We are a start-up that equips gait-training clinics. We need a powered walking exoskeleton that moves the hips and knees of people with weak or paralysed legs, on a treadmill with handrails and a therapist beside them.

1. Wearers weigh up to 100 kg. Hip to knee is 400 to 460 mm, knee to ankle 400 to 450 mm, and hips are 340 to 400 mm wide. Thighs are up to 500 mm round and calves up to 390 mm. Leg lengths must be set to within 10 mm.
2. It carries a limp leg through a slow step, with the knee bending 60° in 0.6 s. A knee must never bend backwards.
3. Hips and knees bend to 90° for sitting, and hips go 20° back. It holds the wearer on one leg and helps them up from a chair; they have the rails.
4. A limp foot must not droop in the air. The ankle gives at least 15° each way.
5. Two hours of walking on a charge.
6. It passes between rails 750 mm apart at every setting. Two staff lift it, so 32 kg at most.
7. Our overhead safety line must catch machine and wearer at twice their weight. Its hook needs a hole of 60 by 35 mm. The wearer must not slip out.
8. Wearer and therapist can each stop it at once. A stop or a dead battery must not let the wearer drop, and the therapist must then be able to free each joint by hand.
9. Rooms reach 28 °C. Nothing against the body may pass 43 °C. Pads come off without tools for washing.
10. We need 50 a year, and the first five with users six months from order. We expect to change shapes after that.
11. Parts and shop work should stay under 30,000 dollars a machine.

The designer's answer:

**What a leg asks of a joint**

A limp leg held level is the clearest case at the hip. The wearer's thigh is 10 kg at 222 mm and the shank with foot 6 kg at 580 mm: 9.81 × (10 × 0.222 + 6 × 0.58) = 56 N m. The machine's own leg adds about 30, so I take 85 N m. At 30° it is half, 42 N m, and about twice that while the leg speeds up.

| Case | Needed, N m | Drive gives, N m |
|---|---|---|
| Limp leg at 30°, speeding up | 42 to 85 | 75 rated, 110 peak |
| Leg held level | 85 | 110, for seconds |
| Knee in stance (estimate) | 65 to 85, 50 to 66 RMS | 75 rated |
| Rising from a chair (estimate) | 167 | 110 |
| Holding after a stop | 167 | 180, brake |

Bending 60° in 0.6 s is 100°/s on average, and about 157°/s at the peak of a smooth swing. On a low battery the drive reaches only about 160, and that without load, so the controller ramps the knee's speed over 0.15 s at each end: that peaks at 60 / 0.45 = 133°/s and asks 8% more acceleration.

**Turning a knee beside the leg**

The rails set the depth of a drive. With the hip plates at their widest, 426 mm apart, the machine is 426 + 2 × (11 + 114) = 676 mm wide. That leaves 37 mm a side.

| Choice | Alternative | Why it loses |
|---|---|---|
| Motor and gear on the joint | Cables from the back | 110 N m on a 50 mm radius is 2,200 N in every cable |
| | Screw actuator on a 60 mm arm | Over the knee's 100° the lever falls to 39 mm, so 2,850 N |
| Flat strain wave gear, 17 mm | Three-stage planetary | About 80 mm long, more than the room left |
| Ratio 100 | 50 | 1.24 N m × 50 × 0.63 = 39 N m lasting |
| | 160 | 125°/s without load, under the 133 needed |
| Sprung ankle | Driven ankle | Two more drives add 2.2 kg in motors, gears, brakes and bearings alone |
| Sintered nylon shells | Moulded shells | Eleven moulds at about 15,000 dollars are 3,300 a machine in the first year, and they freeze the shapes |

The motor gives 1.24 N m at 15 A. At 63% efficiency the joint's 75 N m takes 14.4 A and its 110 N m takes 21 A. The gear is rated for 75 mean and 110 repeated.

**One drive, four times**

Both hips and both knees use the same drive, which makes 200 a year and serves the price aim. A crossed roller bearing of 60 × 90 × 13 mm carries each output. At the knee it takes the calf cuff's tilt, 688 N × 104 mm = 72 N m.

The hub stands 0.2 mm off its seat, so its screws clamp the bearing's inner ring. A shim chosen by measurement clamps the outer ring. The price is one measurement per drive.

The brake is sprung shut and sits on the rotor, where 1.8 N m becomes 180 at the joint. A quarter turn of a flush knob frees it. An 8 mm pin in a closed track stops each joint. At peak torque it takes 110 / 0.06 = 1,830 N. The pin's soft sleeve is 3 mm thick and gives under load, by up to 3 / 60 rad = 2.9°, so a track that ended at straight would let the knee bend backwards. The knee's track therefore ends 5° short of straight, and the walk keeps each knee bent by at least 6°.

**A thigh that changes length**

Two like frames, each with a drive and its driver board, bolt to a 10 mm splice. A telescoping tube would take the driver boards' place. Rows of holes 12 mm apart set the thigh from 396 to 468 mm and the shank from 390 to 462, so the error is 6 mm at most. The covers slide in each other.

The strut's top is 102 mm from the knee axis and the cover's corner 76, which leaves the 25 mm that ISO 13854 asks for a finger.

**Holding the leg**

Peak torque pushes the thigh cuff with 110 / 0.222 = 495 N and the calf bow with 110 / 0.16 = 688 N. The bow is 5 mm thick and 96 high. At its screws it sees 688 × 78.5 / 307 mm³, about 175 MPa, against some 500 at yield, so both bands are 7075. Every step loads the countersunk holes there, so their fatigue life has to be calculated before release. A cloth wrap closes the thigh, and a springy nylon wing the calf, so each takes different girths.

**A foot that stays up**

Two die springs of 72 N/mm press on the stirrup 25 mm before and behind the ankle. Preloaded by 2.5 mm, each holds 180 N × 25 mm = 4.5 N m in its own direction; a limp foot in a shoe asks about 1.2. Solid stops act at 20°. There the loaded spring is pressed 12.6 mm, or 19.7% of its length, close to the 20% I allow for long life.

**Catching a fall**

The loop bears 2 × (100 + 24) × 9.81 = 2,430 N. Taken as a bar over the 96 mm between its screws, its crown sees about 190 MPa in 7075, or 200 with a machine of 32 kg, against some 500 at yield. Two seat straps under the pelvis take 981 N each, so the wearer sits in them.

**Power and cables**

Each leg has a 29.6 V, 6 Ah battery on the back, behind a 30 A fuse and a relay. Together they hold 355 Wh, or 2.4 hours at the 146 W budget. One 8 mm cable a leg, 410 mm long with a plug at each end, has slack for the hip. Stop buttons on the pack and on the chest control sit in one line; breaking it opens the relays and closes the brakes. A fan in each hip cover blows past the driver boards and motors.

**What the main pieces are made of**

| Pieces | Material | Process and what it asks |
|---|---|---|
| Thigh frames, pelvis corners | 6061 | Milled; pockets open to one side |
| Splice, hip and knee plates, strut, stirrup, loop | 7075 | Milled from plate |
| Gear ring, motor housing, end cap | 6061 | Turned, then drilled or milled |
| Output hub | 7075 | Turned; bearing seat and pilot in one chucking |
| Rotor shaft | Stainless 303 | Turned, seats ground; non-magnetic round the joint's magnet |
| Thigh cuff, calf bow | 7075 | Laser-cut and rolled; wide radii |
| Back plate, strap plates | 5052 | Laser-cut; the back plate bent |
| Covers, pack, calf cuffs, heel cups | PA12 | Sintered, walls of 2 to 4 mm |
| Tappets | Phosphor bronze | Milled; slide on anodised 7075; a hard coat isn't in the model yet |
| Pads; straps | Foam; webbing | Cut flat |

Motors, gears, brakes, bearings, springs, batteries, buckles and sockets are bought. Nothing waits for a mould.

**Building and servicing it**

Back frame and pack come first. In each drive the two gear splines are meshed before the motor is lowered in. Two drives bolt to a splice, then come cuff, output plates, covers, shank and foot. The legs bolt to the pelvis last and plug in. The encoder ring slides off for a change of brake.

**Check against the brief**

| Need | Verdict |
|---|---|
| 1. Fit | Met: lengths as above, 326 to 410 mm between hip pads; thigh room 160 × 189 mm, calf 140 × 139, where round limbs of 500 and 390 mm are 159 and 124 across |
| 2. Slow step | To be tested: 200°/s without load, about 160 on a low battery, against 133 needed. Backward bend: met, as the track ends 5° short of straight and the stop pin's sleeve gives by 2.9° at most, which leaves 2° for cutting errors and flexing. The wearer stands with knees slightly bent; this is to be tested too |
| 3. Range | Met: 105° at hip and knee, 25° back |
| 3. One leg | To be tested; the hip's load in stance, sideways too, must be worked out first |
| 3. Chair | Helps only: 110 of about 167 N m; the arms give the rest |
| 4. Ankle | Met: 4.5 N m, 20° each way |
| 5. Two hours | Not shown: 2.4 hours on the 146 W budget with new batteries, but 1.9 once they are worn to 80%. The power must be measured and the batteries sized for their worn state |
| 6. Width | 676 mm at the widest as drawn, which leaves 74; to be checked again with the larger brakes and gears |
| 6. Mass | 24 kg budgeted, about 27.6 summed piece by piece as drawn; to be checked again, as the larger brakes and gears may add 4.4 kg at most |
| 7. Safety line | Opening met: 76 mm wide, 47 high at its middle. The loop holds by calculation; back plate and sewn straps are to be tested, and so is whether a wearer can slip out |
| 8. Stops, hand release | Drawn: a stop button each for wearer and therapist, and a knob at each joint. Not shown: how fast the brakes close, and how hard a freed joint is to turn back through the gear; both are to be measured before release |
| 8. Holding the wearer | Missed: the brake gives 180 N m against about 167, which leaves 8% for the jolt of a stop, and the gear is rated for 184 only for a moment. Before release both must be larger, sized to hold 167 N m and the jolt with margin, and then tested. Still to be worked out are the jolt, the sizes of gear and brake, and what they cost in width, mass and money; if the knee's cover grows with them, the strut must still clear it by 25 mm |
| 9. Heat | To be tested; the walk ends when a frame reaches 41 °C. The heat that drives, pack and braking resistor pass to the pads is yet to be calculated |
| 9. Washing | Met: all 20 pads hold on hook-and-loop tape, 48 coins of 22 mm, and pull off by hand, which glue would not allow |
| 10. Five in six months | To be tested; gear and motor deliveries decide. 50 a year isn't shown either: it needs a count of shop hours and suppliers' output |
| 11. Price | Not costed; the shared drive, sintered covers and flat-cut pieces serve it. Parts and shop work must be summed against the 30,000 dollars |

The model printed below still has the smaller brakes and gears.

Four other weak spots remain:
- If the mass is 27.6 kg, the loop's load rises by 3%; at the limit of 32 kg, by 6%.
- The hips have no sideways axis, so the wearer needs the rails for balance.
- The feet have no sensors; control relies on joint angles, motor currents and the trunk's sensor. If trials show that these can't tell a loaded foot, the feet need sensors.
- The ankle springs have almost no life margin at the stop. This stays open until a life test; if they fail it, longer springs must go in.

design.py (build123d, millimetres) builds the pieces and their assembly, and ends with product, the parts list, where each made piece names the folder of its shop programs. Its other words: bodies: what moves as one, the first standing still; joins: how the copies of a body hold; joints: a tree, each at 0 in the pose drawn; stops: copies that meet at the end of a range; couples: gears, screws, belts and cables; followers: pushed along until they touch; springs: their two ends; cables: drawn only; order: each copy with the way it comes from, and how far; show: about six seconds of the product at work; carries: the load of its use; yearly: how many are made in a year; spec: the ratings, loads, sizes and flows of such a product; drives: what moves each axis; tools: tool points with their payload; balances: it walks, flies, swims or balances; tolerances: datums, sizes and fits that matter, by piece. Part 1 of 5:

FILE: design.py
"""Powered lower-limb exoskeleton: driven hips and knees, sprung ankles, batteries and controller on the back."""

import functools
import math

from build123d import *


# ---------------------------------------------------------------- skeleton and stride
THIGH, SHANK, ANKLE_HEIGHT = 420, 390, 110
FRAME_Y, FOOT_Y = 196, 104  # from the middle to a thigh frame's inner face, and to the middle of a foot, which stands under the calf
LEAN = 9
STRIDE = ((10, 4, 0), (-13, -21, -7))  # right and left: thigh and shank forward of plumb, toes up
FORWARD = (1, -1)  # along X of a right and a left link; Y runs up the link and Z away from the wearer
HIP_RANGE, KNEE_RANGE, ANKLE_SWING = (-25, 105), (5, 105), 20  # the knee stops short of straight, as the stop's soft sleeve gives by up to 2.9 degrees
HIP_HEIGHT = ANKLE_HEIGHT + sum(length * math.cos(math.radians(a)) for length, a in zip((THIGH, SHANK), STRIDE[0]))

# ---------------------------------------------------------------- fasteners and fits
PITCH = {3: 0.5, 4: 0.7, 5: 0.8, 6: 1, 8: 1.25, 10: 1.5}
CLEAR = {3: 3.4, 4: 4.5, 5: 5.5, 6: 6.6, 8: 9, 10: 11}
CAP_HEAD = {3: (5.5, 2.5), 4: (7, 3), 5: (8.5, 4), 6: (10, 5)}  # across, key
BUTTON_HEAD = {3: (5.7, 1.65, 2), 4: (7.6, 2.2, 2.5), 5: (9.5, 2.75, 3), 6: (10.5, 3.3, 4), 8: (14, 4.4, 5)}  # across, high, key
SUNK_HEAD = {4: (9, 2.5), 5: (11.2, 3)}  # across, key
STRAP_HOLE, RIVET_HOLE, INSERT_HOLE, INSERT_LENGTH, CLINCH_HOLE = 4.2, 4.1, 5, 8, 5.4
SLIP, BOND, PRESS, LEAD_IN = 0.04, 0.02, 0.03, 0.5
CENTRING, RING_PLAY, RING_PRESS = 0.01, 0.02, 0.012  # a fit that centres the gear (H6 on h6), a bearing ring that slides in, and one that is pressed on (m5)
SHEET_CORNER = 6  # on metal that the wearer may touch
EDGE_BREAK = 0.3  # on the cut edges of plates that are too long for the tumbler
TAPPED = {"drive": 6, "housing": 11.5, "pillar": 9.5, "driver": 5.5, "splice": 12, "cover": 8.5, "ankle": 10, "tappet": 12, "stirrup": 15.5, "beam": 16, "box": 8}  # depths of blind threads

# ---------------------------------------------------------------- joint drive, heights from the frame's inner face
RATIO = 100
ROLLER_BORE, ROLLER_D, ROLLER_Z = 60, 90, (3, 16)  # crossed roller bearing RB6013
FRAME_H, DRAW = 18, 0.2  # the hub stands this far off its seat, so that its screws clamp the bearing's inner ring whatever its width
# The gear ring lies flat on the frame; its spigot clamps the bearing's outer ring through a shim, which is chosen 0.01 to 0.03 thicker than the gap
SHIM_D, SHIM_T = 89.8, 0.2
SPIGOT_Z = ROLLER_Z[1] + SHIM_T
LIP_D, SHOULDER_D, SEAL_SQUEEZE = 82, 68, 0.3
HUB_Z, HUB_PILOT_D, PILOT = (ROLLER_Z[0] + DRAW, 20), 24, 3
SPLINE_D, SPLINE_Z, CUP_D, CUP_BOSS_D, CUP_BOSS = 85, (30, 37), 63, 40, 4  # strain wave set, size 25
SPLINE_SEAT, LEDGE_D, LEDGE_Z = 3.3, 67, 22  # gear ring and motor housing each take so much of the circular spline's rim
WAVE_BORE, WAVE_WEB = 13, 3
FLANGE_D, FLANGE_Z, BARREL_D, BARREL_TOP, CAN_D, CAN_TOP = 110, (FRAME_H, 24), 92, 40, 84, 76
BULKHEAD_Z, WELL_Z = (38.5, 46), 42.5  # the windings' lower ends lie in a well of the bulkhead
FLUTE_D, FLUTE_DEPTH = 20, 5  # between the screws, for the cooling air
STATOR_D, STATOR_BORE, STATOR_Z, WINDING_D, WINDING_Z = 69, 42, (50, 68), 66, (44, 74)
ROTOR_D, ROTOR_BORE, ROTOR_Z = 41, 30, (49, 69)
COLLAR_D, COLLAR_T, WAIST_D, WAIST_Z = 32, 1.5, 17, (53, 65)  # the rotor is bonded on the lands at both ends of the shaft's waist
FRONT_BEARING, FRONT_Z = (25, 37, 7), 40  # 6805 C3, as the stainless shaft grows more than the rings when warm
REAR_BEARING, REAR_Z = (17, 26, 5), 70  # 6803 C3
FRONT_SEAT, REAR_SEAT = FRONT_BEARING[0] + RING_PRESS, REAR_BEARING[0] + RING_PRESS
CAP_Z, WAVE_SPRING = (74.5, 79), 1
BRAKE_D, BRAKE_BORE, BRAKE_Z, BRAKE_SINK = 56, 20, (CAP_Z[1], 96), (6.5, 5.5)
RELEASE_AT, RELEASE_ARM, RELEASE_STEM, RELEASE_TURN = (0, 54), (16, 6), 8, 90  # the brake's hand release: a quarter turn of its knob lifts the armature, and the cam rests past centre
KNOB_D, KNOB_Z, KNOB_BAR, KNOB_PLAY = 28, (105, 112), 4, 1  # the knob is dished, and lies flush in the cover where nothing knocks it
DISC_D, DISC_Z, DISC_SEAT, DISC_FLATS, DISC_PLAY = 40, (81.5, 85.5), 15, 13, 0.06  # the brake's disc floats on two flats of the rotor shaft
BOARD_T, ENCODER_D, ENCODER_POST = 1.6, 74, 25
ENCODER_Z, CHIP_H, CHIP_GAP = CAP_Z[1] + ENCODER_POST, 0.9, 0.3
RING_BORE, RING_D, RING_Z = 15, 30, (ENCODER_Z - CHIP_H - CHIP_GAP - 2, ENCODER_Z - CHIP_H - CHIP_GAP)
# The nonius ring's hub slides on the shaft: it is set against a foil of CHIP_GAP under the chip, and comes off for a change of brake.
CARRIER_BORE, CARRIER_D, CARRIER_FOOT, CARRIER_ROOM = 12, 19, RING_Z[0] - 5.2, 1.4
SHAFT_BORE, SHAFT_TOP, ROD_D, ROD_PIN, ROD_FOOT, ROD_TOP = 9, RING_Z[1] - 1, 8, 5, 11, RING_Z[1] - 1.5
# The joint's magnet stands in the rotor shaft's end, so shaft, hub, set screw and rod are non-magnetic; the motor's rotor has an iron yoke of its own
MAGNET_D, MAGNET_H = 6, 3
NOTCH_W, NOTCH_Z = 10, 68
DOWEL_D, DOWEL_LENGTH, DOWEL_PROUD = 4, 12, 4
# Six coiled spring pins between the screws carry the torque from flexspline to hub, 365 N m in shear; they spring into both holes, and so share it evenly.
CUP_CIRCLE, CUP_PIN, COIL_OVERSIZE, COIL_WALL = 32, (3, 10), 0.1, 0.7
STOP_R, STOP_PIN, STOP_LENGTH, STOP_PROUD, BUFFER_BORE, BUFFER_D = 60, 8, 20, 7.5, 7.7, 14


def polar(r, angle):
    return (r * math.cos(math.radians(angle)), r * math.sin(math.radians(angle)))


def circle_of(pitch_d, count, first=0):
    return [polar(pitch_d / 2, first + k * 360 / count) for k in range(count)]


def grid(xs, ys):
    return [(x, y) for x in xs for y in ys]


OUTPUT_HOLES, DOWEL_AT = circle_of(48, 8, 22.5), (0, 24)
CUP_HOLES, SPLINE_HOLES, WAVE_HOLES = circle_of(CUP_CIRCLE, 9, 10), circle_of(76, 12, 15), circle_of(19, 4, 45)
CUP_PINS = circle_of(CUP_CIRCLE, 3, 30) + circle_of(CUP_CIRCLE, 3, 70)
FLUTES = [polar((CAN_D + FLUTE_D) / 2 - FLUTE_DEPTH, angle) for angle in (30, 60, 150, 180, 210, 270, 300, 330)]
FLANGE_HOLES, CAP_HOLES, BRAKE_HOLES, ENCODER_HOLES = circle_of(101, 8, 22.5), circle_of(76, 3), circle_of(50, 3, 30), circle_of(64, 3, 30)

# Turned profiles run (radius, height, chamfer), anticlockwise.
GEAR_RING_PROFILE = [
    (LIP_D / 2, SPIGOT_Z, LEAD_IN), (ROLLER_D / 2, SPIGOT_Z, 0.3), (ROLLER_D / 2, FLANGE_Z[0]), (FLANGE_D / 2, FLANGE_Z[0], LEAD_IN), (FLANGE_D / 2, FLANGE_Z[1], LEAD_IN),
    (BARREL_D / 2, FLANGE_Z[1]), (BARREL_D / 2, SPLINE_Z[0] + SPLINE_SEAT, LEAD_IN), (SPLINE_D / 2, SPLINE_Z[0] + SPLINE_SEAT, LEAD_IN), (SPLINE_D / 2, SPLINE_Z[0]),
    (LEDGE_D / 2, SPLINE_Z[0]), (LEDGE_D / 2, LEDGE_Z), (LIP_D / 2, LEDGE_Z)]
HOUSING_PROFILE = [
    (SPLINE_D / 2, SPLINE_Z[1] - SPLINE_SEAT, LEAD_IN), (BARREL_D / 2, SPLINE_Z[1] - SPLINE_SEAT, LEAD_IN), (BARREL_D / 2, BARREL_TOP, 2), (CAN_D / 2, BARREL_TOP),
    (CAN_D / 2, CAN_TOP, LEAD_IN), ((STATOR_D + 2 * BOND) / 2, CAN_TOP, LEAD_IN), ((STATOR_D + 2 * BOND) / 2, STATOR_Z[0]), (WINDING_D / 2 + 0.5, STATOR_Z[0]),
    (WINDING_D / 2 + 0.5, BULKHEAD_Z[1]), ((FRONT_BEARING[1] + BOND) / 2, BULKHEAD_Z[1], LEAD_IN), ((FRONT_BEARING[1] + BOND) / 2, FRONT_Z), (16, FRONT_Z), (16, BULKHEAD_Z[0]),
    (SHOULDER_D / 2, BULKHEAD_Z[0]), (SHOULDER_D / 2, SPLINE_Z[1]), (SPLINE_D / 2, SPLINE_Z[1])]
CAP_PROFILE = [
    ((REAR_BEARING[1] + RING_PLAY) / 2, REAR_Z, LEAD_IN), (16, REAR_Z, LEAD_IN), (16, CAP_Z[0]), (STATOR_D / 2, CAP_Z[0], LEAD_IN), (STATOR_D / 2, CAN_TOP), (CAN_D / 2, CAN_TOP),
    (CAN_D / 2, CAP_Z[1], LEAD_IN), (10.5, CAP_Z[1]), (10.5, REAR_Z + REAR_BEARING[2] + WAVE_SPRING), ((REAR_BEARING[1] + RING_PLAY) / 2, REAR_Z + REAR_BEARING[2] + WAVE_SPRING)]
SHAFT_PROFILE = [
    (SHAFT_BORE / 2, SPLINE_Z[1] - WAVE_WEB), ((WAVE_BORE - CENTRING) / 2, SPLINE_Z[1] - WAVE_WEB, LEAD_IN), ((WAVE_BORE - CENTRING) / 2, SPLINE_Z[1]),
    (FRONT_SEAT / 2, SPLINE_Z[1], LEAD_IN), (FRONT_SEAT / 2, FRONT_Z + FRONT_BEARING[2]), (14, FRONT_Z + FRONT_BEARING[2]), (14, ROTOR_Z[0] - COLLAR_T), (COLLAR_D / 2, ROTOR_Z[0] - COLLAR_T),
    (COLLAR_D / 2, ROTOR_Z[0]), (ROTOR_BORE / 2 - BOND, ROTOR_Z[0]), (ROTOR_BORE / 2 - BOND, ROTOR_Z[1], LEAD_IN), (9.75, ROTOR_Z[1]), (9.75, REAR_Z), (REAR_SEAT / 2, REAR_Z),
    (REAR_SEAT / 2, CAP_Z[1], LEAD_IN), ((DISC_SEAT - DISC_PLAY) / 2, CAP_Z[1]), ((DISC_SEAT - DISC_PLAY) / 2, CARRIER_FOOT - CARRIER_ROOM, 0.3),
    ((CARRIER_BORE - SLIP) / 2, CARRIER_FOOT - CARRIER_ROOM), ((CARRIER_BORE - SLIP) / 2, SHAFT_TOP, 0.3), (SHAFT_BORE / 2, SHAFT_TOP)]
CARRIER_PROFILE = [
    (CARRIER_BORE / 2, CARRIER_FOOT), (CARRIER_D / 2, CARRIER_FOOT, 0.3), (CARRIER_D / 2, RING_Z[0]), (RING_BORE / 2 - BOND, RING_Z[0]),
    (RING_BORE / 2 - BOND, RING_Z[1] - 0.2, 0.3), (CARRIER_BORE / 2, RING_Z[1] - 0.2)]
HUB_PROFILE = [
    (ROD_PIN / 2, HUB_Z[0] - PILOT), ((HUB_PILOT_D - SLIP) / 2, HUB_Z[0] - PILOT, LEAD_IN), ((HUB_PILOT_D - SLIP) / 2, HUB_Z[0]), ((ROLLER_BORE - CENTRING) / 2, HUB_Z[0], LEAD_IN),
    ((ROLLER_BORE - CENTRING) / 2, ROLLER_Z[1]), (SHOULDER_D / 2, ROLLER_Z[1]), (SHOULDER_D / 2, HUB_Z[1], LEAD_IN), ((HUB_PILOT_D - CENTRING) / 2, HUB_Z[1]),
    ((HUB_PILOT_D - CENTRING) / 2, HUB_Z[1] + PILOT, LEAD_IN), (ROD_PIN / 2, HUB_Z[1] + PILOT, LEAD_IN)]
ROD_PROFILE = [
    (0, ROD_FOOT), (ROD_PIN / 2 - BOND, ROD_FOOT, LEAD_IN), (ROD_PIN / 2 - BOND, HUB_Z[1] + PILOT), (ROD_D / 2, HUB_Z[1] + PILOT), (ROD_D / 2, ROD_TOP, 0.3),
    (MAGNET_D / 2 + 0.05, ROD_TOP), (MAGNET_D / 2 + 0.05, ROD_TOP - MAGNET_H), (0, ROD_TOP - MAGNET_H)]

# ---------------------------------------------------------------- thigh: two like frames on a splice, and two covers that slide in each other
THIGH_HALF, COVER_R, COVER_WALL, COVER_GAP = 70, 55, 2, 0.5
COVER_STEP = COVER_WALL + COVER_GAP
HIP_COVER_END, KNEE_COVER_END = 272, 206  # each from its own joint
HIP_SIDE = [(THIGH_HALF, -THIGH, COVER_R), (THIGH_HALF, THIGH_HALF, COVER_R)]
KNEE_SIDE = [(THIGH_HALF + COVER_STEP, -THIGH_HALF - COVER_STEP, COVER_R + COVER_STEP), (THIGH_HALF + COVER_STEP, 20, 400), (THIGH_HALF, 100, 400), (THIGH_HALF, THIGH, COVER_R)]  # a step outside the knee cover
COVER_SECTION, COVER_ROWS = [(0, 0), (0, 54, 300), (6, 112, 30), (42, 114)], 15  # how far the side has drawn in, and the height
RAIL_X, PILLAR_LENGTH, COVER_SEAT = 47, 80, 2.5
PILLARS = grid((-RAIL_X, RAIL_X), (98, 158))  # the knee's frame uses the nearer pair
END_SCREW_Z, END_LUG = 10, 16
COVER_VENT, COVER_VENT_Z, HIP_VENTS, KNEE_VENTS = (60, 4), 52, range(20, 49, 7), range(-28, 29, 7)  # in the covers' ends
# A 60 mm fan in the hip cover's front wall blows in over the hip's driver; the air leaves past the motors, at both ends
FAN, FAN_AT, FAN_BORE, FAN_HUB, FAN_HOLES = (60, 60, 10), (64, -128, 56), 57, 26, grid((-25, 25), (-25, 25))
FAN_SCREW, FAN_SCREW_HEAD, FAN_SEAT, FAN_SLOT, FAN_SLOTS = (4.8, 13), (9.1, 4), 2.5, 4, range(-21, 22, 6)
INLET_AT, INLET_TURN, INLET_BOSS, INLET_ROOM = (-66, 52, 50), 40, (30, 58), (25, 46)  # the leg cable's socket, turned up clear of a seat
FLOOR, FRAME_RING_D, FRAME_SPINE, FRAME_LENGTH, FRAME_RIB = 2, 113, 106, 186, 3
BAY_W, BAY_LENGTH, BAY_Y = 82, 112, 126  # the driver's bay
DRIVER_SIZE, DRIVER_Z, DRIVER_HOLES = (78, 108), 10, grid((-34, 34), (-49, 49))
PLINTH_Y, PLINTH_W, THERMAL_PAD = 14, 24, 0.8  # the pad, squeezed from 1
SET_STEP, THIGH_CUFF_Y = 12, -222
# The rows of holes that set the thigh, from 396 to 468, are in the frames' rails, so that the splice has no spare hole near its screws, and is loaded alike at every length
SPLICE, SPLICE_FORK, SPLICE_ROWS = (114, 210, 10), (33, 56, 20), (58, 94)  # the fork at each end: half its width, where it starts, and its radius
SPLICE_HOLES = grid((-RAIL_X, RAIL_X), [side * y for side in (-1, 1) for y in SPLICE_ROWS])
RAIL_HOLES = grid((-RAIL_X, RAIL_X), range(104, 177, SET_STEP))
SPLICE_SCREWS = [grid((-RAIL_X, RAIL_X), [middle - y for y in SPLICE_ROWS]) for middle in (-THIGH_CUFF_Y, THIGH + THIGH_CUFF_Y)]  # in the hip's frame and the knee's
CUFF_ROWS, SPLICE_EYE = (-36, 36), 46  # the eye lies between the cuff's rows, far from the screws that load the splice
THIGH_CUFF_HOLES, CUFF_SETTINGS = (grid([SET_STEP * k for k in steps], CUFF_ROWS) for steps in ((-1, 1), range(-2, 3)))  # the cuff is set a step forward or back
LINER, LINER_Y, LINER_HOLE, JOINT_PAD_D = (126, 58, 12), 82, 12, 100  # foam keeps the metal and the screws' heads off the wearer

# ---------------------------------------------------------------- output plates, shank and ankle
PLATE_Z, DISC_R, HUB_FACE_R, HUB_STEP = (-11, -1), 70, 50, 1
STEP_D = 2 * DISC_R + 4
TRACK_W, TRACK_DEPTH = BUFFER_D + 1, 7  # the stop pin's track is shut toward the wearer
OUTPUT_SINK = (9.5, 5.5)  # counterbore: across, deep
ARM_HALF, ARM_END = 28, -243
KNEE_ARM = [(ARM_HALF, ARM_END, 8), (ARM_HALF, -170, 60), (ARM_HALF + 8, -138, 60), (ARM_HALF + 8, -70, 30)]
RECESS, RECESS_R, HIP_RECESS, KNEE_RECESS = 6, (38, 64), (42, 220), (-40, 65)  # in each disc's outer face, opposite the track: depth, radii, and between which angles
STRUT_HALF, STRUT_T, STRUT_TOP, STRUT_HOLE_D = 15, 15, 288, 6.1  # its top stays 25 clear of the knee cover at every angle, the gap of ISO 13854 for a finger
CLAMP_Y, CLAMP_LENGTH, CLAMP_T, CLAMP_GAP = -184, 114, STRUT_T + 5, 0.3
CLAMP_HOLES, CLAMP_EAR, CLAMP_WAIST = grid((-21.5, 21.5), (-46, 46)), 35, STRUT_HALF + 3
CLAMP_SIDE = [(ARM_HALF, -CLAMP_LENGTH / 2, 8), (ARM_HALF, -CLAMP_EAR - 4, 6), (CLAMP_WAIST, -CLAMP_EAR + 4, 10), (CLAMP_WAIST, CLAMP_EAR - 4, 10), (ARM_HALF, CLAMP_EAR + 4, 6), (ARM_HALF, CLAMP_LENGTH / 2, 8)]
STRUT_HOLES = [(0, SHANK + CLAMP_Y + SET_STEP * k) for k in range(7)]  # the shank is set from 390 to 462
ANKLE_SIDE = [(46, -28, 2), (31, 70, 80), (STRUT_HALF, 112, 80), (STRUT_HALF, STRUT_TOP, 6)]
ANKLE_TOP, ANKLE_FLOOR, ANKLE_ROOM, ANKLE_LID = 101, 5, 20.4, 4
ANKLE_Z, STRUT_FACE = (ANKLE_FLOOR, ANKLE_FLOOR + ANKLE_ROOM), PLATE_Z[1] + STRUT_T  # heights from the strut's plain outer face; the ankle's room opens toward the wearer
ANKLE_MIDDLE = sum(ANKLE_Z) / 2
ANKLE_SCREWS, ANKLE_DOWEL, ANKLE_DOWEL_AT = [(0, 26), (0, 82)], (5, 12), (0, 42)
PIN_D, PIN_END, BUSH_D, BUSH_FLANGE, BUSH_LENGTH = 15, 12, 17, (23, 1), 8
SPRING_ARM, SPRING_LEAN, SHOULDER_DROP = 25, 8, 4  # the two springs inside the ankle
SPRING_D, SPRING_BORE, SPRING_FREE, SPRING_PRELOAD = 19.6, 10.2, 64, 2.5  # die spring ISO 10243, heavy (red), for a hole of 20 and a rod of 10
TAPPET_W, TAPPET_LENGTH, NOSE_R = 20.2, 20, 20
SPRING_SEAT = TAPPET_LENGTH - SHOULDER_DROP + SPRING_FREE - SPRING_PRELOAD
DRAW_SEAT, DRAW_LENGTH, DRAW_ROOM = SPRING_SEAT + 5, 75, 11  # a draw screw stops each tappet where the foot is level
SOLE_T, FOOT_PLATE_T = 4, 6
STIRRUP_T, STIRRUP_HEAD, STIRRUP_FOOT = 18, 13, SOLE_T + FOOT_PLATE_T - ANKLE_HEIGHT
STIRRUP_FLANK = [(43, STIRRUP_FOOT, 1.5), (25, -19, 4)]
STIRRUP_Z = STRUT_FACE - ANKLE_MIDDLE
STIRRUP_RECESS, STIRRUP_RECESS_PLAN, STIRRUP_SCREWS = 12, [(32, -77, 4), (22, -36, 4)], (-30, -10, 10, 30)
PIN_PROFILE = [
    (3, 0.2), ((PIN_END - SLIP) / 2, 0.2, LEAD_IN), ((PIN_END - SLIP) / 2, ANKLE_Z[0]), ((PIN_D - SLIP) / 2, ANKLE_Z[0], LEAD_IN),
    ((PIN_D - SLIP) / 2, ANKLE_Z[1], LEAD_IN), ((PIN_END - SLIP) / 2, ANKLE_Z[1]), ((PIN_END - SLIP) / 2, ANKLE_Z[1] + ANKLE_LID - 0.2, LEAD_IN), (3, ANKLE_Z[1] + ANKLE_LID - 0.2)]

# ---------------------------------------------------------------- straps: each end that carries load lies under a plate, and each buckle has bars to set the strap by
WEBBING, WEBBING_T, PAD_T, STRAP_SPREAD, STRAP_PLATE = 50, 2, 8, 12, (44, 20, 2)
TAPE_D, TAPE_T = 22, 2  # coins of hook-and-loop tape, closed: every pad pulls off them by hand for washing
BUCKLE_W, BUCKLE_LENGTH, BUCKLE_T, STRAP_END = 58, 48, 11, 14


def doubled(x, tail, y=STRAP_END):
    """The end of a path that runs down to a buckle, round its bar, and back as a tail."""
    return [(x, y, 2 * WEBBING_T), (x + BUCKLE_T, y, 2 * WEBBING_T), (x + BUCKLE_T, y + tail)]


# ---------------------------------------------------------------- foot: X forward, Y away from the other foot
STIRRUP_Y = FRAME_Y + STIRRUP_Z - FOOT_Y
HEEL_HALF, HEEL_WALL, HEEL_FLOOR, HEEL_FRONT = 54, 3.5, 4, 84
HEEL_ROWS = [(0, -66), (14, -74), (30, -78), (48, -75), (68, -63)]  # height, and the back of the heel
HEEL_EDGE = [(HEEL_FRONT, -1), (HEEL_FRONT, 35, 8), (20, 35, 90), (-45, 66, 50), (-90, 66), (-90, -1)]
HEEL_SCREWS = grid((-28, 55), (-26, 26))
FOOT_PLAN = [(-67, -HEEL_HALF, 50), (88, -HEEL_HALF, 16), (88, HEEL_HALF, 10), (66, HEEL_HALF, 12), (50, STIRRUP_Y + 10, 8), (-48, STIRRUP_Y + 10, 8), (-67, 25, 50)]
FOOT_WINDOWS = [((-46, -2), (18, 40)), ((-3, -9), (26, 70)), ((31, -9), (26, 70)), ((72, -4), (17, 76))]  # under the heel cup's floor: middle and size
INSTEP_AT, INSTEP_TILT, INSTEP_CROWN, INSTEP_RIVET = (56, 10), 18, 88, 14
INSTEP_PATH = [(0, HEEL_HALF), (62, HEEL_HALF, 30), (INSTEP_CROWN, 28, 14), *doubled(INSTEP_CROWN, 0)[:2], (INSTEP_CROWN + BUCKLE_T, 31, 20), (64, 61)]

# ---------------------------------------------------------------- cuffs: X forward, Y toward the other leg
# The thigh cuff is rigid at the side and behind; a cloth wrap closes it toward the other leg, so that it takes any girth
# Its pad lies 85 behind the line from hip to knee, so that the wearer's joints lie on the machine's.
THIGH_CUFF_T, THIGH_CUFF_H, THIGH_BACK, THIGH_FRONT, THIGH_REACH, THIGH_ACROSS = 6, 96, -99, 104, 104, 174
TIP_X, TIP_TURN, TIP_LENGTH, TIP_PLATE = 58, 45, 48, 37  # the tip turns in round the front: where, how far, its length, and the strap plate's place on it
THIGH_TONGUE, WRAP_Y, WRAP_T, WRAP_END = ((24, 0), 54), 92, 3, 25  # the tongue: where it starts, and its width


def on_tip(along):
    x, y = polar(along, TIP_TURN)
    return (TIP_X + x, y)


THIGH_CUFF_PATH = [(THIGH_BACK, THIGH_REACH), (THIGH_BACK, 0, 74), (TIP_X, 0, 54), on_tip(TIP_LENGTH)]
THIGH_PAD_H, THIGH_PAD_PATH = THIGH_CUFF_H + 10, [(THIGH_BACK, THIGH_REACH + 8), *THIGH_CUFF_PATH[1:3], on_tip(TIP_LENGTH + 5)]
THIGH_WRAP_PATH = [(WRAP_END, THIGH_ACROSS), (THIGH_BACK, THIGH_ACROSS, 62), (THIGH_BACK, WRAP_Y - 18)]
THIGH_BUCKLE_Y = 88
THIGH_STRAP_PATH = [on_tip(TIP_PLATE - 14), (*on_tip((THIGH_FRONT - TIP_X) / math.cos(math.radians(TIP_TURN))), 24),
                    *[(x, THIGH_BUCKLE_Y - y, *r) for x, y, *r in doubled(THIGH_FRONT, 40)]]
THIGH_TAB_PATH = [(x, THIGH_BUCKLE_Y + y, *r) for x, y, *r in [(WRAP_END - 30, THIGH_ACROSS + WRAP_T - THIGH_BUCKLE_Y), (THIGH_FRONT, THIGH_ACROSS + WRAP_T - THIGH_BUCKLE_Y, 60), *doubled(THIGH_FRONT, 55)]]
# The calf cuff is a shell over a metal bow, which carries the knee's torque and ends behind the calf.
# Toward the other leg the shell is a springy wing, 140 from pad to pad, which the strap draws in on a thinner calf
CALF_Y, CALF_WALL, CALF_BACK, CALF_FRONT, CALF_FAR, CALF_R, CALF_TIP = -160, 3, -76, 90, 163, 50, 26
BOW_T, BOW_H, BOW_REACH, BOW_SCREWS, BOW_SPACER_D = 5, 96, 110, grid((-14, 14), (-33, 33)), 12
CALF_PAD_T, CALF_PAD_H, BOW_FACE = 6, 112, CALF_WALL + BOW_T
CALF_MIDDLE = (BOW_FACE + CALF_FAR - CALF_WALL) / 2
CALF_PATH = [(CALF_TIP, CALF_FAR), (CALF_BACK, CALF_FAR, CALF_R), (CALF_BACK, 0, CALF_R), (CALF_TIP, 0)]
BOW_PATH = [(CALF_BACK, BOW_REACH), *CALF_PATH[2:]]
CALF_PAD_PATH = [(CALF_TIP + 4, CALF_FAR - CALF_WALL), (CALF_BACK + BOW_FACE, CALF_FAR - CALF_WALL, CALF_R - CALF_WALL), (CALF_BACK + BOW_FACE, BOW_FACE, CALF_R - BOW_FACE), (CALF_TIP + 6, BOW_FACE)]
CALF_ROWS = [(-69, 6), (-65, 2), (-61, 0)]  # the lower edge draws in: height from the strap, and by how much
CALF_EDGE, CALF_NEAR_END = [(40, -69), (40, 42, 10), (-38, 42, 40), (-70, 72, 12), (-85, 72), (-85, -69)], -48  # the shell ends short of the knee plate, and 25 clear of the knee cover
CALF_RIBS, CALF_RIB = (108, 128, 148), (11, 92)  # the tab runs through the ribs
TUNNEL, TUNNEL_WALL = (WEBBING_T + 0.6, WEBBING + 2), 2  # a strap's way through a rib or loop
CALF_STRAP_Y, CALF_TAB_Y, CALF_BUCKLE_X, TAIL_X = 62, 97, 0, 44
CALF_STRAP_PATH = [(CALF_BACK, CALF_STRAP_Y + 17), (CALF_BACK, CALF_WALL, 40), (CALF_FRONT, CALF_WALL, CALF_R), (CALF_FRONT, CALF_FAR, CALF_R),
                   *[(CALF_BUCKLE_X + along, y, *r) for y, along, *r in doubled(CALF_FAR, 45)]]
CALF_TAB_PATH = [(CALF_BACK, CALF_TAB_Y - 17), CALF_PATH[1], *[(CALF_BUCKLE_X - along, y, *r) for y, along, *r in doubled(CALF_FAR, 24)]]
# The strap pulls on the middle of the shin guard, through two loops on its front, so that nothing hard stands inside; the pad overhangs every edge.
SHIN_PATH, SHIN_PAD_PATH = ([(-x, -38 - y), (0, -38, 46), (0, 38, 46), (-x, 38 + y)] for x, y in (polar(32, 40), polar(36, 40)))
SHIN_T, SHIN, SHIN_PAD_T, SHIN_PAD_H, SHIN_LOOP, SHIN_LOOPS = 3, (120, 108), 10, 116, 8, (-12, 12)
TAIL_W, TAIL_SWING, TAIL_SLIDER, TAIL_SLIDER_X = 25, (-4, 8), (16, 9, 31), -112
TAIL_PATH = [(14, 0), (-150, 0, 4), (-150, -12, 4), (-138, -12, 8), (-126, -1, 8), (-80, -1)]

# ---------------------------------------------------------------- pelvis and harness: X forward, Y to the left, Z up from the hip axis
BEAM_SECTION, BEAM_WALL, BEAM_HALF, BEAM_Z, BACK_X = (30, 70), 3, 138, 65, -108  # stock tube 70 x 30 x 3
TONGUE_X = (BACK_X - BEAM_SECTION[0] + BEAM_WALL + 0.3, BACK_X - BEAM_WALL)
CORNER_H, CORNER_START, CORNER_END, CORNER_CHEEK = BEAM_SECTION[1] - 2 * BEAM_WALL - 0.4, 42, -57, 16
HIP_KEY, HIP_KEY_PLAY = (12, 3), 0.06  # a key on the corner's cheek, wide and high, takes the hip's torque in a groove of the hip plate
HIP_COLUMNS, HIP_ROWS, HIP_BACK = (-114, -92, -70), (-17, 17), -125  # in the rear holes the back stands 22 further behind the hip axis
PLATE_Y = (FRAME_Y + PLATE_Z[0], FRAME_Y + PLATE_Z[1])
BEAM_BOLTS, HIP_BOLTS = grid((78, 106), (-22, 22)), grid(HIP_COLUMNS[1:], HIP_ROWS)
# A backing plate under each four beam screws clamps the back plate out to its wing's bend, where the hips' torque comes in; the back pad's foam gives way over it
BACKING, BACKING_Y = (52, BEAM_SECTION[1], 5), sum(y for y, _ in BEAM_BOLTS) / len(BEAM_BOLTS)
TONGUE_HOLES, TONGUE_WINDOW = grid(range(50, 121, 14), (-22, 22)), (101, 106, 31)  # the hip plates are set from 342 to 426 apart; the window's middle, length and height
HIP_FRONT = -36  # where the hip plate's top edge falls away to its disc
BACK_T, BACK_HALF, BACK_SPAN, BACK_WINDOW = 3, 122, (28, 478), (116, 44)  # the beam closes the window
WING, WING_ANGLE, WING_SCREW, WING_ROWS = 40, 45, 24, range(118, 257, 46)  # the back plate's edges slant away round the trunk, under foam
BELT_TILT, BELT_Z, BELT_FRONT, BAND_Z, BAND_W, BAND_T, BAND_SIDE, BAND_FRONT = 13, 113, 156, 198, 112, 3, 157, 150


def on_wing(along):
    """A point of the left wing's rear face, so far from its bend."""
    x, y = polar(along, 90 - WING_ANGLE)
    return (BACK_X + x, BACK_HALF + y)


# Belt and band are sewn to a side panel, which lies under four strap plates on each wing
PANEL_H, PANEL_Z = WING_ROWS[-1] - WING_ROWS[0] + STRAP_PLATE[0], sum(WING_ROWS) / len(WING_ROWS)
PANEL_PATH = [on_wing(WING_SCREW - 16), (*on_wing((BAND_SIDE - BAND_T - BACK_HALF) / math.cos(math.radians(WING_ANGLE))), 10), (10, BAND_SIDE - BAND_T)]
BELT_PATH = [(-113, BAND_SIDE - 21), (-130, BAND_SIDE - 21, 8), (-130, BAND_SIDE, 8), (BELT_FRONT, BAND_SIDE, 80), *doubled(BELT_FRONT, 80)]
BAND_PATH = [(-60, BAND_SIDE), (BAND_FRONT, BAND_SIDE, 75), (BAND_FRONT, 34)]
BAND_STRAP_PATH = [(60, BAND_SIDE + BAND_T), (BAND_FRONT + BAND_T, BAND_SIDE + BAND_T, BAND_PATH[1][2] + BAND_T), *doubled(BAND_FRONT + BAND_T, 55)]
CHEST_TILT, CHEST_Z, CHEST_FRONT = 22, 224, 202
CHEST_PATH = [(-5, BAND_SIDE + BAND_T), (CHEST_FRONT - 62, BAND_SIDE + BAND_T, 90), (CHEST_FRONT, 110, 28), *doubled(CHEST_FRONT, 80)]
SHOULDER_Y, SHOULDER_W, SHOULDER_PAD_W, SHOULDER_PAD_T, SHOULDER_SCREW, SLIDER_UP = 78, 38, 60, 10, 456, 56
CONTROL, CONTROL_CLIP, CONTROL_KEYS = (24, 46, 110), (2, 24, 44), (-64, -46, -28)  # the hand control, clipped to the chest strap


def on_chest(up, out=0):
    """A point of the shoulder strap's front run, so far above the chest strap and so far in front of it."""
    (x, z), (dx, dz) = polar(CHEST_FRONT + out, CHEST_TILT), polar(up, CHEST_TILT + 90)
    return (x + dx, CHEST_Z + z + dz)


SHOULDER_PATH = [(BACK_X + BACK_T + WEBBING_T, SHOULDER_SCREW - 18), (BACK_X + BACK_T + WEBBING_T, 478, 14), (45, 530, 95), (*on_chest(208, -WEBBING_T), 60),
                 *[(*on_chest(SLIDER_UP + y, x), *r) for x, y, *r in doubled(-WEBBING_T, 80)]]
SHOULDER_PAD_PATH = [tuple(0.8 * a + 0.2 * b for a, b in zip(SHOULDER_PATH[1][:2], SHOULDER_PATH[2])), *SHOULDER_PATH[2:4], on_chest(50, -WEBBING_T)]
SHOULDER_TAB_PATH = [(0, SLIDER_UP + WEBBING / 2), *doubled(0, 14)]


def on_belt(up, out=0):
    """A point of a seat strap's front run, so far above the waist belt and so far in front of it."""
    (x, z), (dx, dz) = polar(BELT_FRONT + out, -BELT_TILT), polar(up, 90 - BELT_TILT)
    return (x + dx, BELT_Z + z + dz)


# Two seat straps pass under the pelvis, so that a wearer whose knees give way sits in them. Each runs from a steel keeper behind a slot of the back plate
# to a forged buckle, whose tab is sewn round the waist belt
SEAT_Y, SEAT_W, SEAT_BACK, SEAT_LOW, SEAT_DROP = 45, 38, -93, -88, 64
SEAT_SLOT, SEAT_SLOT_Z, KEEPER = (SEAT_W + 4, BUCKLE_T + 1), 20, (4, 19, SEAT_W + 14)
SEAT_RISE = (on_belt(0, -WEBBING_T)[1] - SEAT_LOW) / math.cos(math.radians(BELT_TILT))
KEEPER_PATH = [(BACK_X - KEEPER[0], SEAT_SLOT_Z + side * (BUCKLE_T / 2 - WEBBING_T), WEBBING_T) for side in (1, -1)]
SEAT_TAIL_X = BACK_X + BACK_T + WEBBING_T + 1
SEAT_PATH = [(SEAT_TAIL_X, SEAT_SLOT_Z + 60), (SEAT_TAIL_X, KEEPER_PATH[0][1], 2 * WEBBING_T), *KEEPER_PATH, (SEAT_BACK, KEEPER_PATH[1][1], 6), (SEAT_BACK, SEAT_LOW, 70),
             (*on_belt(-SEAT_RISE, -WEBBING_T), 80), *[(*on_belt(-SEAT_DROP - y, x), *r) for x, y, *r in doubled(-WEBBING_T, 50)]]
SEAT_TAB_TOP = SEAT_DROP + WEBBING / 2
SEAT_TAB_PATH = [(0, SEAT_TAB_TOP), *doubled(0, 0)[:2], (BUCKLE_T, BUCKLE_LENGTH / 2 + 3, 6), (3 * WEBBING_T, BUCKLE_LENGTH / 2 + 12, 6), (3 * WEBBING_T, SEAT_TAB_TOP)]

# ---------------------------------------------------------------- pack: X to the right, Y up, Z backward from the back plate
PACK_HALF, PACK_SPAN, PACK_DEPTH, PACK_WALL, PACK_R = 120, (102, 400), 75, COVER_WALL, 8
LID_HALF, LID_SPAN, LID_H, HATCH = 113, (146, 395), 12, (184, 216)
PACK_POSTS, POST_D = grid((-103, 103), (157, 384)), 12
LEG_SOCKETS_X, SMALL_SOCKETS_X, SOCKET_Z = (54, -54), (-22, -88, 88, 22), 57  # in the floor: right and left leg; sensor, hand control, charger and braking resistor
LEG_THREAD, SMALL_THREAD, SOCKET_PLAY, SOCKET_NUT, SOCKET_NECK, SOCKET_TAIL = 20, 12, 0.3, 3, 12, 12
PLUG_SEAT, PLUG_LENGTH = 4, {LEG_THREAD: 40, SMALL_THREAD: 32}
VENT, VENTS = (22, 3), grid(range(-63, 64, 7), [27])  # in the floor, for air and the buzzer
STOP_AT, SWITCH_AT, PANEL_HOLE, STOP_COLLAR = (204, 46), (130, 56), 16.2, (44, 15)  # on the left wall, for a helper
HOOD_HALF, HOOD_SIDE, HOOD_SCREWS = 61, [(0, PACK_SPAN[1] + 1), (54, PACK_SPAN[1] + 1), (54, 414, 8), (18, 474, 8), (0, 474)], [(-30, 416), (30, 416)]
# The loop stands in the back plate's plane, so that it bears machine and wearer on a safety line
LOOP_T, LOOP_OUTER, LOOP_INNER, LOOP_HOLES = 10, [(56, 433, 2), (56, 480, 20), (0, 497, 60)], [(40, 433, 2), (40, 470, 10), (0, 482, 40)], grid((-48, 48), (443, 467))
THROAT_HALF, THROAT_Y, HOOD_DECK, HOOD_EYE, HOOD_EYE_Z = 38, 433, 432, (12, 3), 44
BATTERY, BATTERY_X, BATTERY_Y = (78, 146, 44), 45.5, 299
TRAY_FLOOR, TRAY_WALL, TRAY_H, TRAY_SCREWS = 3, 2.5, 26, [(0, -40), (0, 40)]
RETAINER, CUSHION = (150, 104, 2), (64, 14, 2)  # the cushions, squeezed from 3
MAIN_SIZE, MAIN_Y, MAIN_Z, MAIN_HOLES, STANDOFF_D = (164, 112), 164, 7, grid((-77, 0, 77), (-51, 51)), 4.2
# The braking resistor lies outside the pack, on the pelvis beam, which is its heat sink; a thermal fuse is clipped on its back
RESISTOR, RESISTOR_FEET, RESISTOR_Y, RESISTOR_HOLES = (16, 50, 16), (29, 2.5), 48, [(-10.7, -19.85), (10.7, 19.85)]  # the usual 50 W case
RESISTOR_LEAD, CUT_OUT, CUT_OUT_CLIP = 7, (8, 20, 4), (0.5, 10, 10)
BACK_PAD_T, APRON_PAD_T, PAD_OVERHANG = 20, 10, 8  # foam covers the whole of plate, wings and apron, and overhangs their edges
APRON_HALF, APRON_BEND, APRON_ANGLE, APRON_LENGTH, APRON_ROOT = 76, 3, 14, 66, 3  # the back plate's lower end carries the sensor box
BOX, BOX_WALL, BOX_Y, BOX_SCREWS = (130, 62, 20), 3, -33, grid((-59, 59), (-25, 25))
SENSOR, SENSOR_SEAT, GROMMET_HOLE = (32, 26, 11), 1, 8

# ---------------------------------------------------------------- plugs in their sockets: sizes, and places on the boards
BUS_PLUG, MOTOR_PLUG, BATTERY_PLUG, RESISTOR_PLUG = (10, 22, 24), (14, 12, 24), (16, 8, 24), (6, 10, 24)
SIGNAL_PLUG, TWIN_PLUG, THERMISTOR_PLUG, ENCODER_PLUG = (13, 4, 7), (7, 6, 10), (6, 4.5, 8), (13, 5, 4.2)
DRIVER_BUS_AT, DRIVER_MOTOR_AT, DRIVER_SIGNAL_AT, ENCODER_PLUG_AT = [(29, -16), (-29, -16)], (0, 39), (-20, 49), (0, 32)
DRIVER_BRAKE_AT, DRIVER_THERMISTOR_AT, DRIVER_FAN_AT, FAN_PLUG = (20, 49), (-4, 50), (-27, 39), (8, 4.5, 8)
# Leads that differ in their pins differ in series or pole count too, so that none fits another's socket.
STOP_PLUG, CHARGER_PLUG, SENSOR_PLUG = (10, 6, 10), (8, 8.5, 16.5), (8, 4, 7)
MAIN_BATTERY_AT, MAIN_SENSOR_AT, MAIN_CONTROL_AT, MAIN_RESISTOR_AT = [(BATTERY_X, 38), (-BATTERY_X, 38)], (SMALL_SOCKETS_X[0], -34), (-66, -44), (74, 22)
MAIN_STOP_AT, MAIN_SWITCH_AT, MAIN_CHARGER_AT = (-74, 20), (-74, 4), (66, 49)
MAIN_BUS_AT = [(x, -20) for x in LEG_SOCKETS_X]
MOTOR_LEGS, BATTERY_LEGS = [(grid((-2.85, 2.85), (-2.85, 2.85)), 1.8), (grid((-8, 8), [-3.15]), 3)], [(grid((-3.6, 3.6), [0]), 4.5)]  # Mega-Fit and XT60
CHARGER_LEGS = [(grid((-1.98, 1.98), [0]), 1.7)]  # JST VH

DOWN, UP = (Align.CENTER, Align.CENTER, Align.MAX), (Align.CENTER, Align.CENTER, Align.MIN)


# ================================================================ sketches and features that many pieces share
def bends(path, closed=False):
    """For each corner (x, y, radius) of a path: its point, the ways in and out, the angle that it turns left by, and the radius."""
    points, out = [Vector(p[0], p[1]) for p in path], []
    for k, p in enumerate(points):
        into, onward = (p - points[k - 1]).normalized(), (points[(k + 1) % len(points)] - p).normalized()
        if not closed and k in (0, len(points) - 1):
            into = onward = onward if k == 0 else into
        out.append((p, into, onward, math.atan2(into.cross(onward).Z, into.dot(onward)), path[k][2] if len(path[k]) > 2 else 0))
    return out


def traced(path, shift=0, closed=False):
    """The lines and arcs of a path with rounded corners, shifted to its left."""
    left, corners = lambda way: Vector(-way.Y, way.X), []
    for p, into, onward, turn, r in bends(path, closed):
        run, out = r * math.tan(abs(turn) / 2), left(into + onward).normalized()
        if r:
            middle = p + out * (math.copysign(r / math.cos(turn / 2) - r, turn) + shift)
            corners.append((p - into * run + left(into) * shift, middle, p + onward * run + left(onward) * shift))
        else:
            corners.append((p + out * (shift / math.cos(turn / 2)),))
    edges = []
    for k, corner in enumerate(corners):
        edges += [Edge.make_three_point_arc(*corner)] if len(corner) == 3 else []
        edges += [Edge.make_line(corner[-1], corners[(k + 1) % len(corners)][0])] if closed or k < len(corners) - 1 else []
    return edges


def outline(path, inset=0):
    return Face(Wire(traced(path, inset, closed=True)))


def band(path, start, end):
    """The section of a strip that follows a path, between two shifts to its left."""
    a, b = traced(path, min(start, end)), traced(path, max(start, end))
    return Face(Wire([*a, Edge.make_line(a[-1] @ 1, b[-1] @ 1), *b[::-1], Edge.make_line(b[0] @ 0, a[0] @ 0)]))


def both_sides(side):
    """A right side that runs upward, and its mirror image."""
    return [*side, *[(-p[0], *p[1:]) for p in side[::-1]]]


def chamfered(profile):
    points = []
    for p, into, onward, _, size in bends(profile, closed=True):
        points += [p - into * size, p + onward * size] if size else [p]
    return [(p.X, p.Y) for p in points]


def half_section(profile):
    return Plane.XZ * Face(Wire.make_polygon(chamfered(profile)))


def at_height(points, z, flipped=False):
    return [Location((x, y, z), (180 if flipped else 0, 0, 0)) for x, y in points]

def facing(point, way):
    return Location(Plane(point, z_dir=way))


def drill(d, depth):
    Cylinder(d / 2, depth, align=DOWN, mode=Mode.SUBTRACT)


def tap(d, depth):
    drill(d, depth)
    drill(d - PITCH[d], depth + 3 * PITCH[d])


def countersink(d):
    Cone(0, d / 2, d / 2, align=DOWN, mode=Mode.SUBTRACT)


def bore_mouth(d):
    Cone(d / 2, d / 2 + LEAD_IN, LEAD_IN, align=DOWN, mode=Mode.SUBTRACT)


def square_edges(shape):
    """Each edge where two faces meet at a right angle, with these faces."""
    meeting = {}
    for face in shape.faces():
        for edge in face.edges():
            meeting.setdefault(edge, []).append(face)
    return {edge: faces for edge, faces in meeting.items() if abs(faces[0].normal_at(edge @ 0.5).dot(faces[-1].normal_at(edge @ 0.5))) < 0.1}


def strip(path, start, end, width, holes=(), corner=0, tongue=None):
    """A strap, pad or rolled band, its width along Z; each hole is a point on the path's face and the way it looks. From a point where the path runs along X it may narrow to a tongue (point, width)."""
    with BuildPart() as part:
        extrude(band(path, start, end), width / 2, both=True)
        for side in (1, -1) if tongue else ():
            with Locations((*tongue[0], side * (width + tongue[1]) / 2)):
                Box(2 * width, 2 * width, width, align=(Align.MIN, Align.CENTER, Align.CENTER), mode=Mode.SUBTRACT)
        if corner:
            fillet([e for e in part.edges() if abs(e.length - abs(end - start)) < 0.001], corner)
        for point, way, *size in holes:
            with Locations(facing(point, way)):
                Cylinder((size[0] if size else STRAP_HOLE) / 2, 2 * max(abs(start), abs(end)) + 1, mode=Mode.SUBTRACT)
    return part.part


def sunk_band(blank, thickness, screws):
    """A rolled band whose screws lie flush with the face that is padded."""
    with BuildPart() as part:
        add(blank)
        with Locations(*screws):
            drill(CLEAR[5], thickness)
            countersink(SUNK_HEAD[5][0])
    return part.part


def strap_holes(x, y, way, *size, rows=(0,)):
    """The pair of holes under a strap plate, for each row."""
    return [((x, y, row + z), (*way, 0), *size) for row in rows for z in (-STRAP_SPREAD, STRAP_SPREAD)]


def slab(length, width, thickness, corner, holes=()):
    with BuildPart() as part:
        with BuildSketch():
            RectangleRounded(length, width, corner)
            for points, d in holes:
                with Locations(*points):
                    Circle(d / 2, mode=Mode.SUBTRACT)
        extrude(amount=thickness)
    return part.part


def ring(bore, d, z0, z1):
    with BuildPart() as part:
        revolve(half_section([(bore / 2, z0), (d / 2, z0), (d / 2, z1), (bore / 2, z1)]))
    return part.part


def mirrored(piece, about=Plane.YZ):
    with BuildPart() as part:
        add(piece.mirror(about))
    return part.part


def on_runs(path, shift, runs, rows=(0,), side=1):
    """The middles of a band's straight runs, looking to the left of its path, or to its right."""
    lines = traced(path, shift)
    return [facing(lines[k] @ 0.5 + Vector(0, 0, z), Vector(0, 0, side).cross(lines[k] % 0.5)) for k in runs for z in rows]


# Where the tape lies on each kind of pad, clear of screws and nuts, looking into the foam
PAD_TAPES = {
    "Back pad": at_height(grid((-60, 60), (140, 260, 380)), BACK_PAD_T, flipped=True), "Wing pad": at_height(grid([0], (-190, 60, 190)), BACK_PAD_T, flipped=True),
    "Apron pad": at_height(grid((-30, 30), [4]), APRON_PAD_T, flipped=True), "Shoulder pad": on_runs(SHOULDER_PAD_PATH, 0, (0, 4), side=-1),
    "Joint pad": at_height(grid([0], (-38.5, 38.5)), PAD_T, flipped=True), "Thigh liner": at_height(grid((-45, 45), [76]), 0),
    "Thigh pad": on_runs(THIGH_PAD_PATH, THIGH_CUFF_T, (0, 2, 4)), "Calf pad": on_runs(CALF_PAD_PATH, 0, (2, 4)), "Shin pad": on_runs(SHIN_PAD_PATH, SHIN_T, [2], (-30, 30))}


def taped(pad, name):
    """A pad as it lies on its tape, which presses into the foam."""
    with BuildPart() as part:
        add(pad)
        with Locations(*PAD_TAPES[name]):
            Cylinder(TAPE_D / 2, TAPE_T, align=UP, mode=Mode.SUBTRACT)
    return part.part


# ================================================================ joint drive
def make_gear_ring():
    """It clamps the output bearing and seats the circular spline, which so meshes with the flexspline before the motor comes."""
    with BuildPart() as part:
        revolve(half_section(GEAR_RING_PROFILE))
        with Locations(*at_height(FLANGE_HOLES, FLANGE_Z[1])):
            drill(CLEAR[4], FLANGE_Z[1] - FLANGE_Z[0])
        with Locations(*at_height(SPLINE_HOLES, SPLINE_Z[0])):
            drill(3, SPLINE_Z[0] - LEDGE_Z)
    return part.part


def make_motor_housing():
    with BuildPart() as part:
        revolve(half_section(HOUSING_PROFILE))
        with Locations(*at_height(SPLINE_HOLES, CAN_TOP)):
            drill(CLEAR[3], CAN_TOP - SPLINE_Z[1])
        with Locations(*at_height(CAP_HOLES, CAN_TOP)):
            tap(3, TAPPED["drive"])
        with Locations((0, CAN_D / 2, NOTCH_Z)):  # the stator's leads leave here
            Box(NOTCH_W, 20, CAN_TOP - NOTCH_Z, align=UP, mode=Mode.SUBTRACT)
        add(ring(STATOR_BORE, WINDING_D + 1, WELL_Z, BULKHEAD_Z[1]), mode=Mode.SUBTRACT)
        with Locations(*at_height(FLUTES, CAN_TOP)):
            drill(FLUTE_D, CAN_TOP - BARREL_TOP)
    return part.part


def make_end_cap():
    with BuildPart() as part:
        revolve(half_section(CAP_PROFILE))
        with Locations(*at_height(CAP_HOLES + SPLINE_HOLES, CAP_Z[1])):
            drill(CLEAR[3], CAP_Z[1] - CAN_TOP)
        with Locations(*at_height(BRAKE_HOLES + ENCODER_HOLES, CAP_Z[1])):
            drill(3, CAP_Z[1] - CAP_Z[0])
    return part.part


def make_rotor_shaft():
    with BuildPart() as part:
        revolve(half_section(SHAFT_PROFILE))
        add(ring(WAIST_D, COLLAR_D, *WAIST_Z), mode=Mode.SUBTRACT)
        with Locations(*at_height(WAVE_HOLES, SPLINE_Z[1], flipped=True)):
            tap(3, TAPPED["drive"])
        with Locations(*at_height(grid([0], [side * (DISC_FLATS - DISC_PLAY + 4) / 2 for side in (1, -1)]), BRAKE_Z[0] + 1)):
            Box(DISC_SEAT, 4, SHAFT_TOP - BRAKE_Z[0], align=UP, mode=Mode.SUBTRACT)
    return part.part


CARRIER_SCREW = facing((CARRIER_D / 2, 0, (CARRIER_FOOT + RING_Z[0]) / 2), (1, 0, 0))


def make_encoder_hub():
    with BuildPart() as part:
        revolve(half_section(CARRIER_PROFILE))
        with Locations(CARRIER_SCREW):
            drill(3, CARRIER_D / 2)
    return part.part


def make_brake():
    """Coil, springs, armature, cover plate and release arm of the bought brake, as one body round its disc."""
    room = (DISC_D / 2 + 0.5, DISC_Z[0] - 0.1, DISC_Z[1] + 0.1)
    with BuildPart() as part:
        revolve(half_section([(BRAKE_BORE / 2, BRAKE_Z[0]), (BRAKE_D / 2, BRAKE_Z[0]), (BRAKE_D / 2, BRAKE_Z[1], LEAD_IN), (BRAKE_BORE / 2, BRAKE_Z[1]),
                              (BRAKE_BORE / 2, room[2]), (room[0], room[2]), (room[0], room[1]), (BRAKE_BORE / 2, room[1])]))
        with Locations(*at_height(BRAKE_HOLES, BRAKE_Z[1])):
            drill(CLEAR[3], BRAKE_Z[1] - BRAKE_Z[0])
            drill(*BRAKE_SINK)
        with BuildSketch(Plane.XY.offset(BRAKE_Z[1])):
            SlotCenterPoint((0, (BRAKE_D / 2 - 4 + RELEASE_AT[1]) / 2), RELEASE_AT, RELEASE_ARM[0])
        extrude(amount=-RELEASE_ARM[1])
        with Locations((*RELEASE_AT, BRAKE_Z[1])):
            drill(RELEASE_STEM + 0.1, RELEASE_ARM[1])
    return part.part


def make_release_knob():
    stem, below, above, dish = RELEASE_STEM / 2, BRAKE_Z[1] - RELEASE_ARM[1], BRAKE_Z[1], KNOB_D / 2 - 1.5
    with BuildPart() as part:
        revolve(half_section([(0, below - 2), (stem + 2, below - 2), (stem + 2, below), (stem, below), (stem, above), (stem + 2, above), (stem + 2, KNOB_Z[0]), (KNOB_D / 2, KNOB_Z[0]),
                              (KNOB_D / 2, KNOB_Z[1], LEAD_IN), (dish, KNOB_Z[1]), (dish, KNOB_Z[0] + 1.5), (0, KNOB_Z[0] + 1.5)]))
        with Locations((0, 0, KNOB_Z[0])):
            Box(KNOB_BAR, 2 * dish, KNOB_Z[1] - KNOB_Z[0], align=UP)
    return part.part


def make_brake_disc():
    with BuildSketch() as seat:
        Circle(DISC_SEAT / 2)
        Rectangle(DISC_SEAT, DISC_FLATS, mode=Mode.INTERSECT)
    with BuildPart() as part:
        with BuildSketch(Plane.XY.offset(DISC_Z[0])):
            Circle(DISC_D / 2)
            add(seat.sketch, mode=Mode.SUBTRACT)
        extrude(amount=DISC_Z[1] - DISC_Z[0])
    return part.part


def make_output_hub():
    with BuildPart() as part:
        revolve(half_section(HUB_PROFILE))
        for holes, d in ((OUTPUT_HOLES, 5), (CUP_HOLES, 4), ([DOWEL_AT], DOWEL_D - PRESS)):
            with Locations(*at_height(holes, HUB_Z[1])):
                drill(d, HUB_Z[1] - HUB_Z[0])
        with Locations(*at_height(CUP_PINS, HUB_Z[1])):
            drill(CUP_PIN[0], CUP_PIN[1] - CUP_BOSS)
    return part.part


def make_encoder_rod():
    with BuildPart() as part:
        revolve(half_section(ROD_PROFILE))
    return part.part


def make_stator():
    with BuildPart() as part:
        revolve(half_section([
            (STATOR_BORE / 2 + 1, WINDING_Z[0], 1.5), (WINDING_D / 2, WINDING_Z[0], 1.5), (WINDING_D / 2, STATOR_Z[0]), (STATOR_D / 2, STATOR_Z[0]),
            (STATOR_D / 2, STATOR_Z[1]), (WINDING_D / 2, STATOR_Z[1]), (WINDING_D / 2, WINDING_Z[1], 1.5), (STATOR_BORE / 2 + 1, WINDING_Z[1], 1.5),
            (STATOR_BORE / 2 + 1, STATOR_Z[1]), (STATOR_BORE / 2, STATOR_Z[1]), (STATOR_BORE / 2, STATOR_Z[0]), (STATOR_BORE / 2 + 1, STATOR_Z[0])]))
    return part.part


def make_circular_spline():
    with BuildPart() as part:
        revolve(half_section([(CUP_D / 2 + 0.1, SPLINE_Z[0]), ((SPLINE_D - CENTRING) / 2, SPLINE_Z[0], 0.3), ((SPLINE_D - CENTRING) / 2, SPLINE_Z[1], 0.3), (CUP_D / 2 + 0.1, SPLINE_Z[1])]))
        with Locations(*at_height(SPLINE_HOLES, SPLINE_Z[1])):
            drill(CLEAR[3], SPLINE_Z[1] - SPLINE_Z[0])
    return part.part


def make_flexspline():
    top, skin = HUB_Z[1] + CUP_BOSS, 0.6
    with BuildPart() as part:
        revolve(half_section([
            (HUB_PILOT_D / 2, HUB_Z[1], LEAD_IN), (CUP_BOSS_D / 2, HUB_Z[1]), (CUP_BOSS_D / 2, top - skin), (CUP_D / 2, top - skin), (CUP_D / 2, SPLINE_Z[1]),
            (CUP_D / 2 - skin, SPLINE_Z[1]), (CUP_D / 2 - skin, top), (HUB_PILOT_D / 2, top)]))
        with Locations(*at_height(CUP_HOLES, top)):
            drill(CLEAR[4], CUP_BOSS)
        with Locations(*at_height(CUP_PINS, top)):
            drill(CUP_PIN[0], CUP_BOSS)
    return part.part
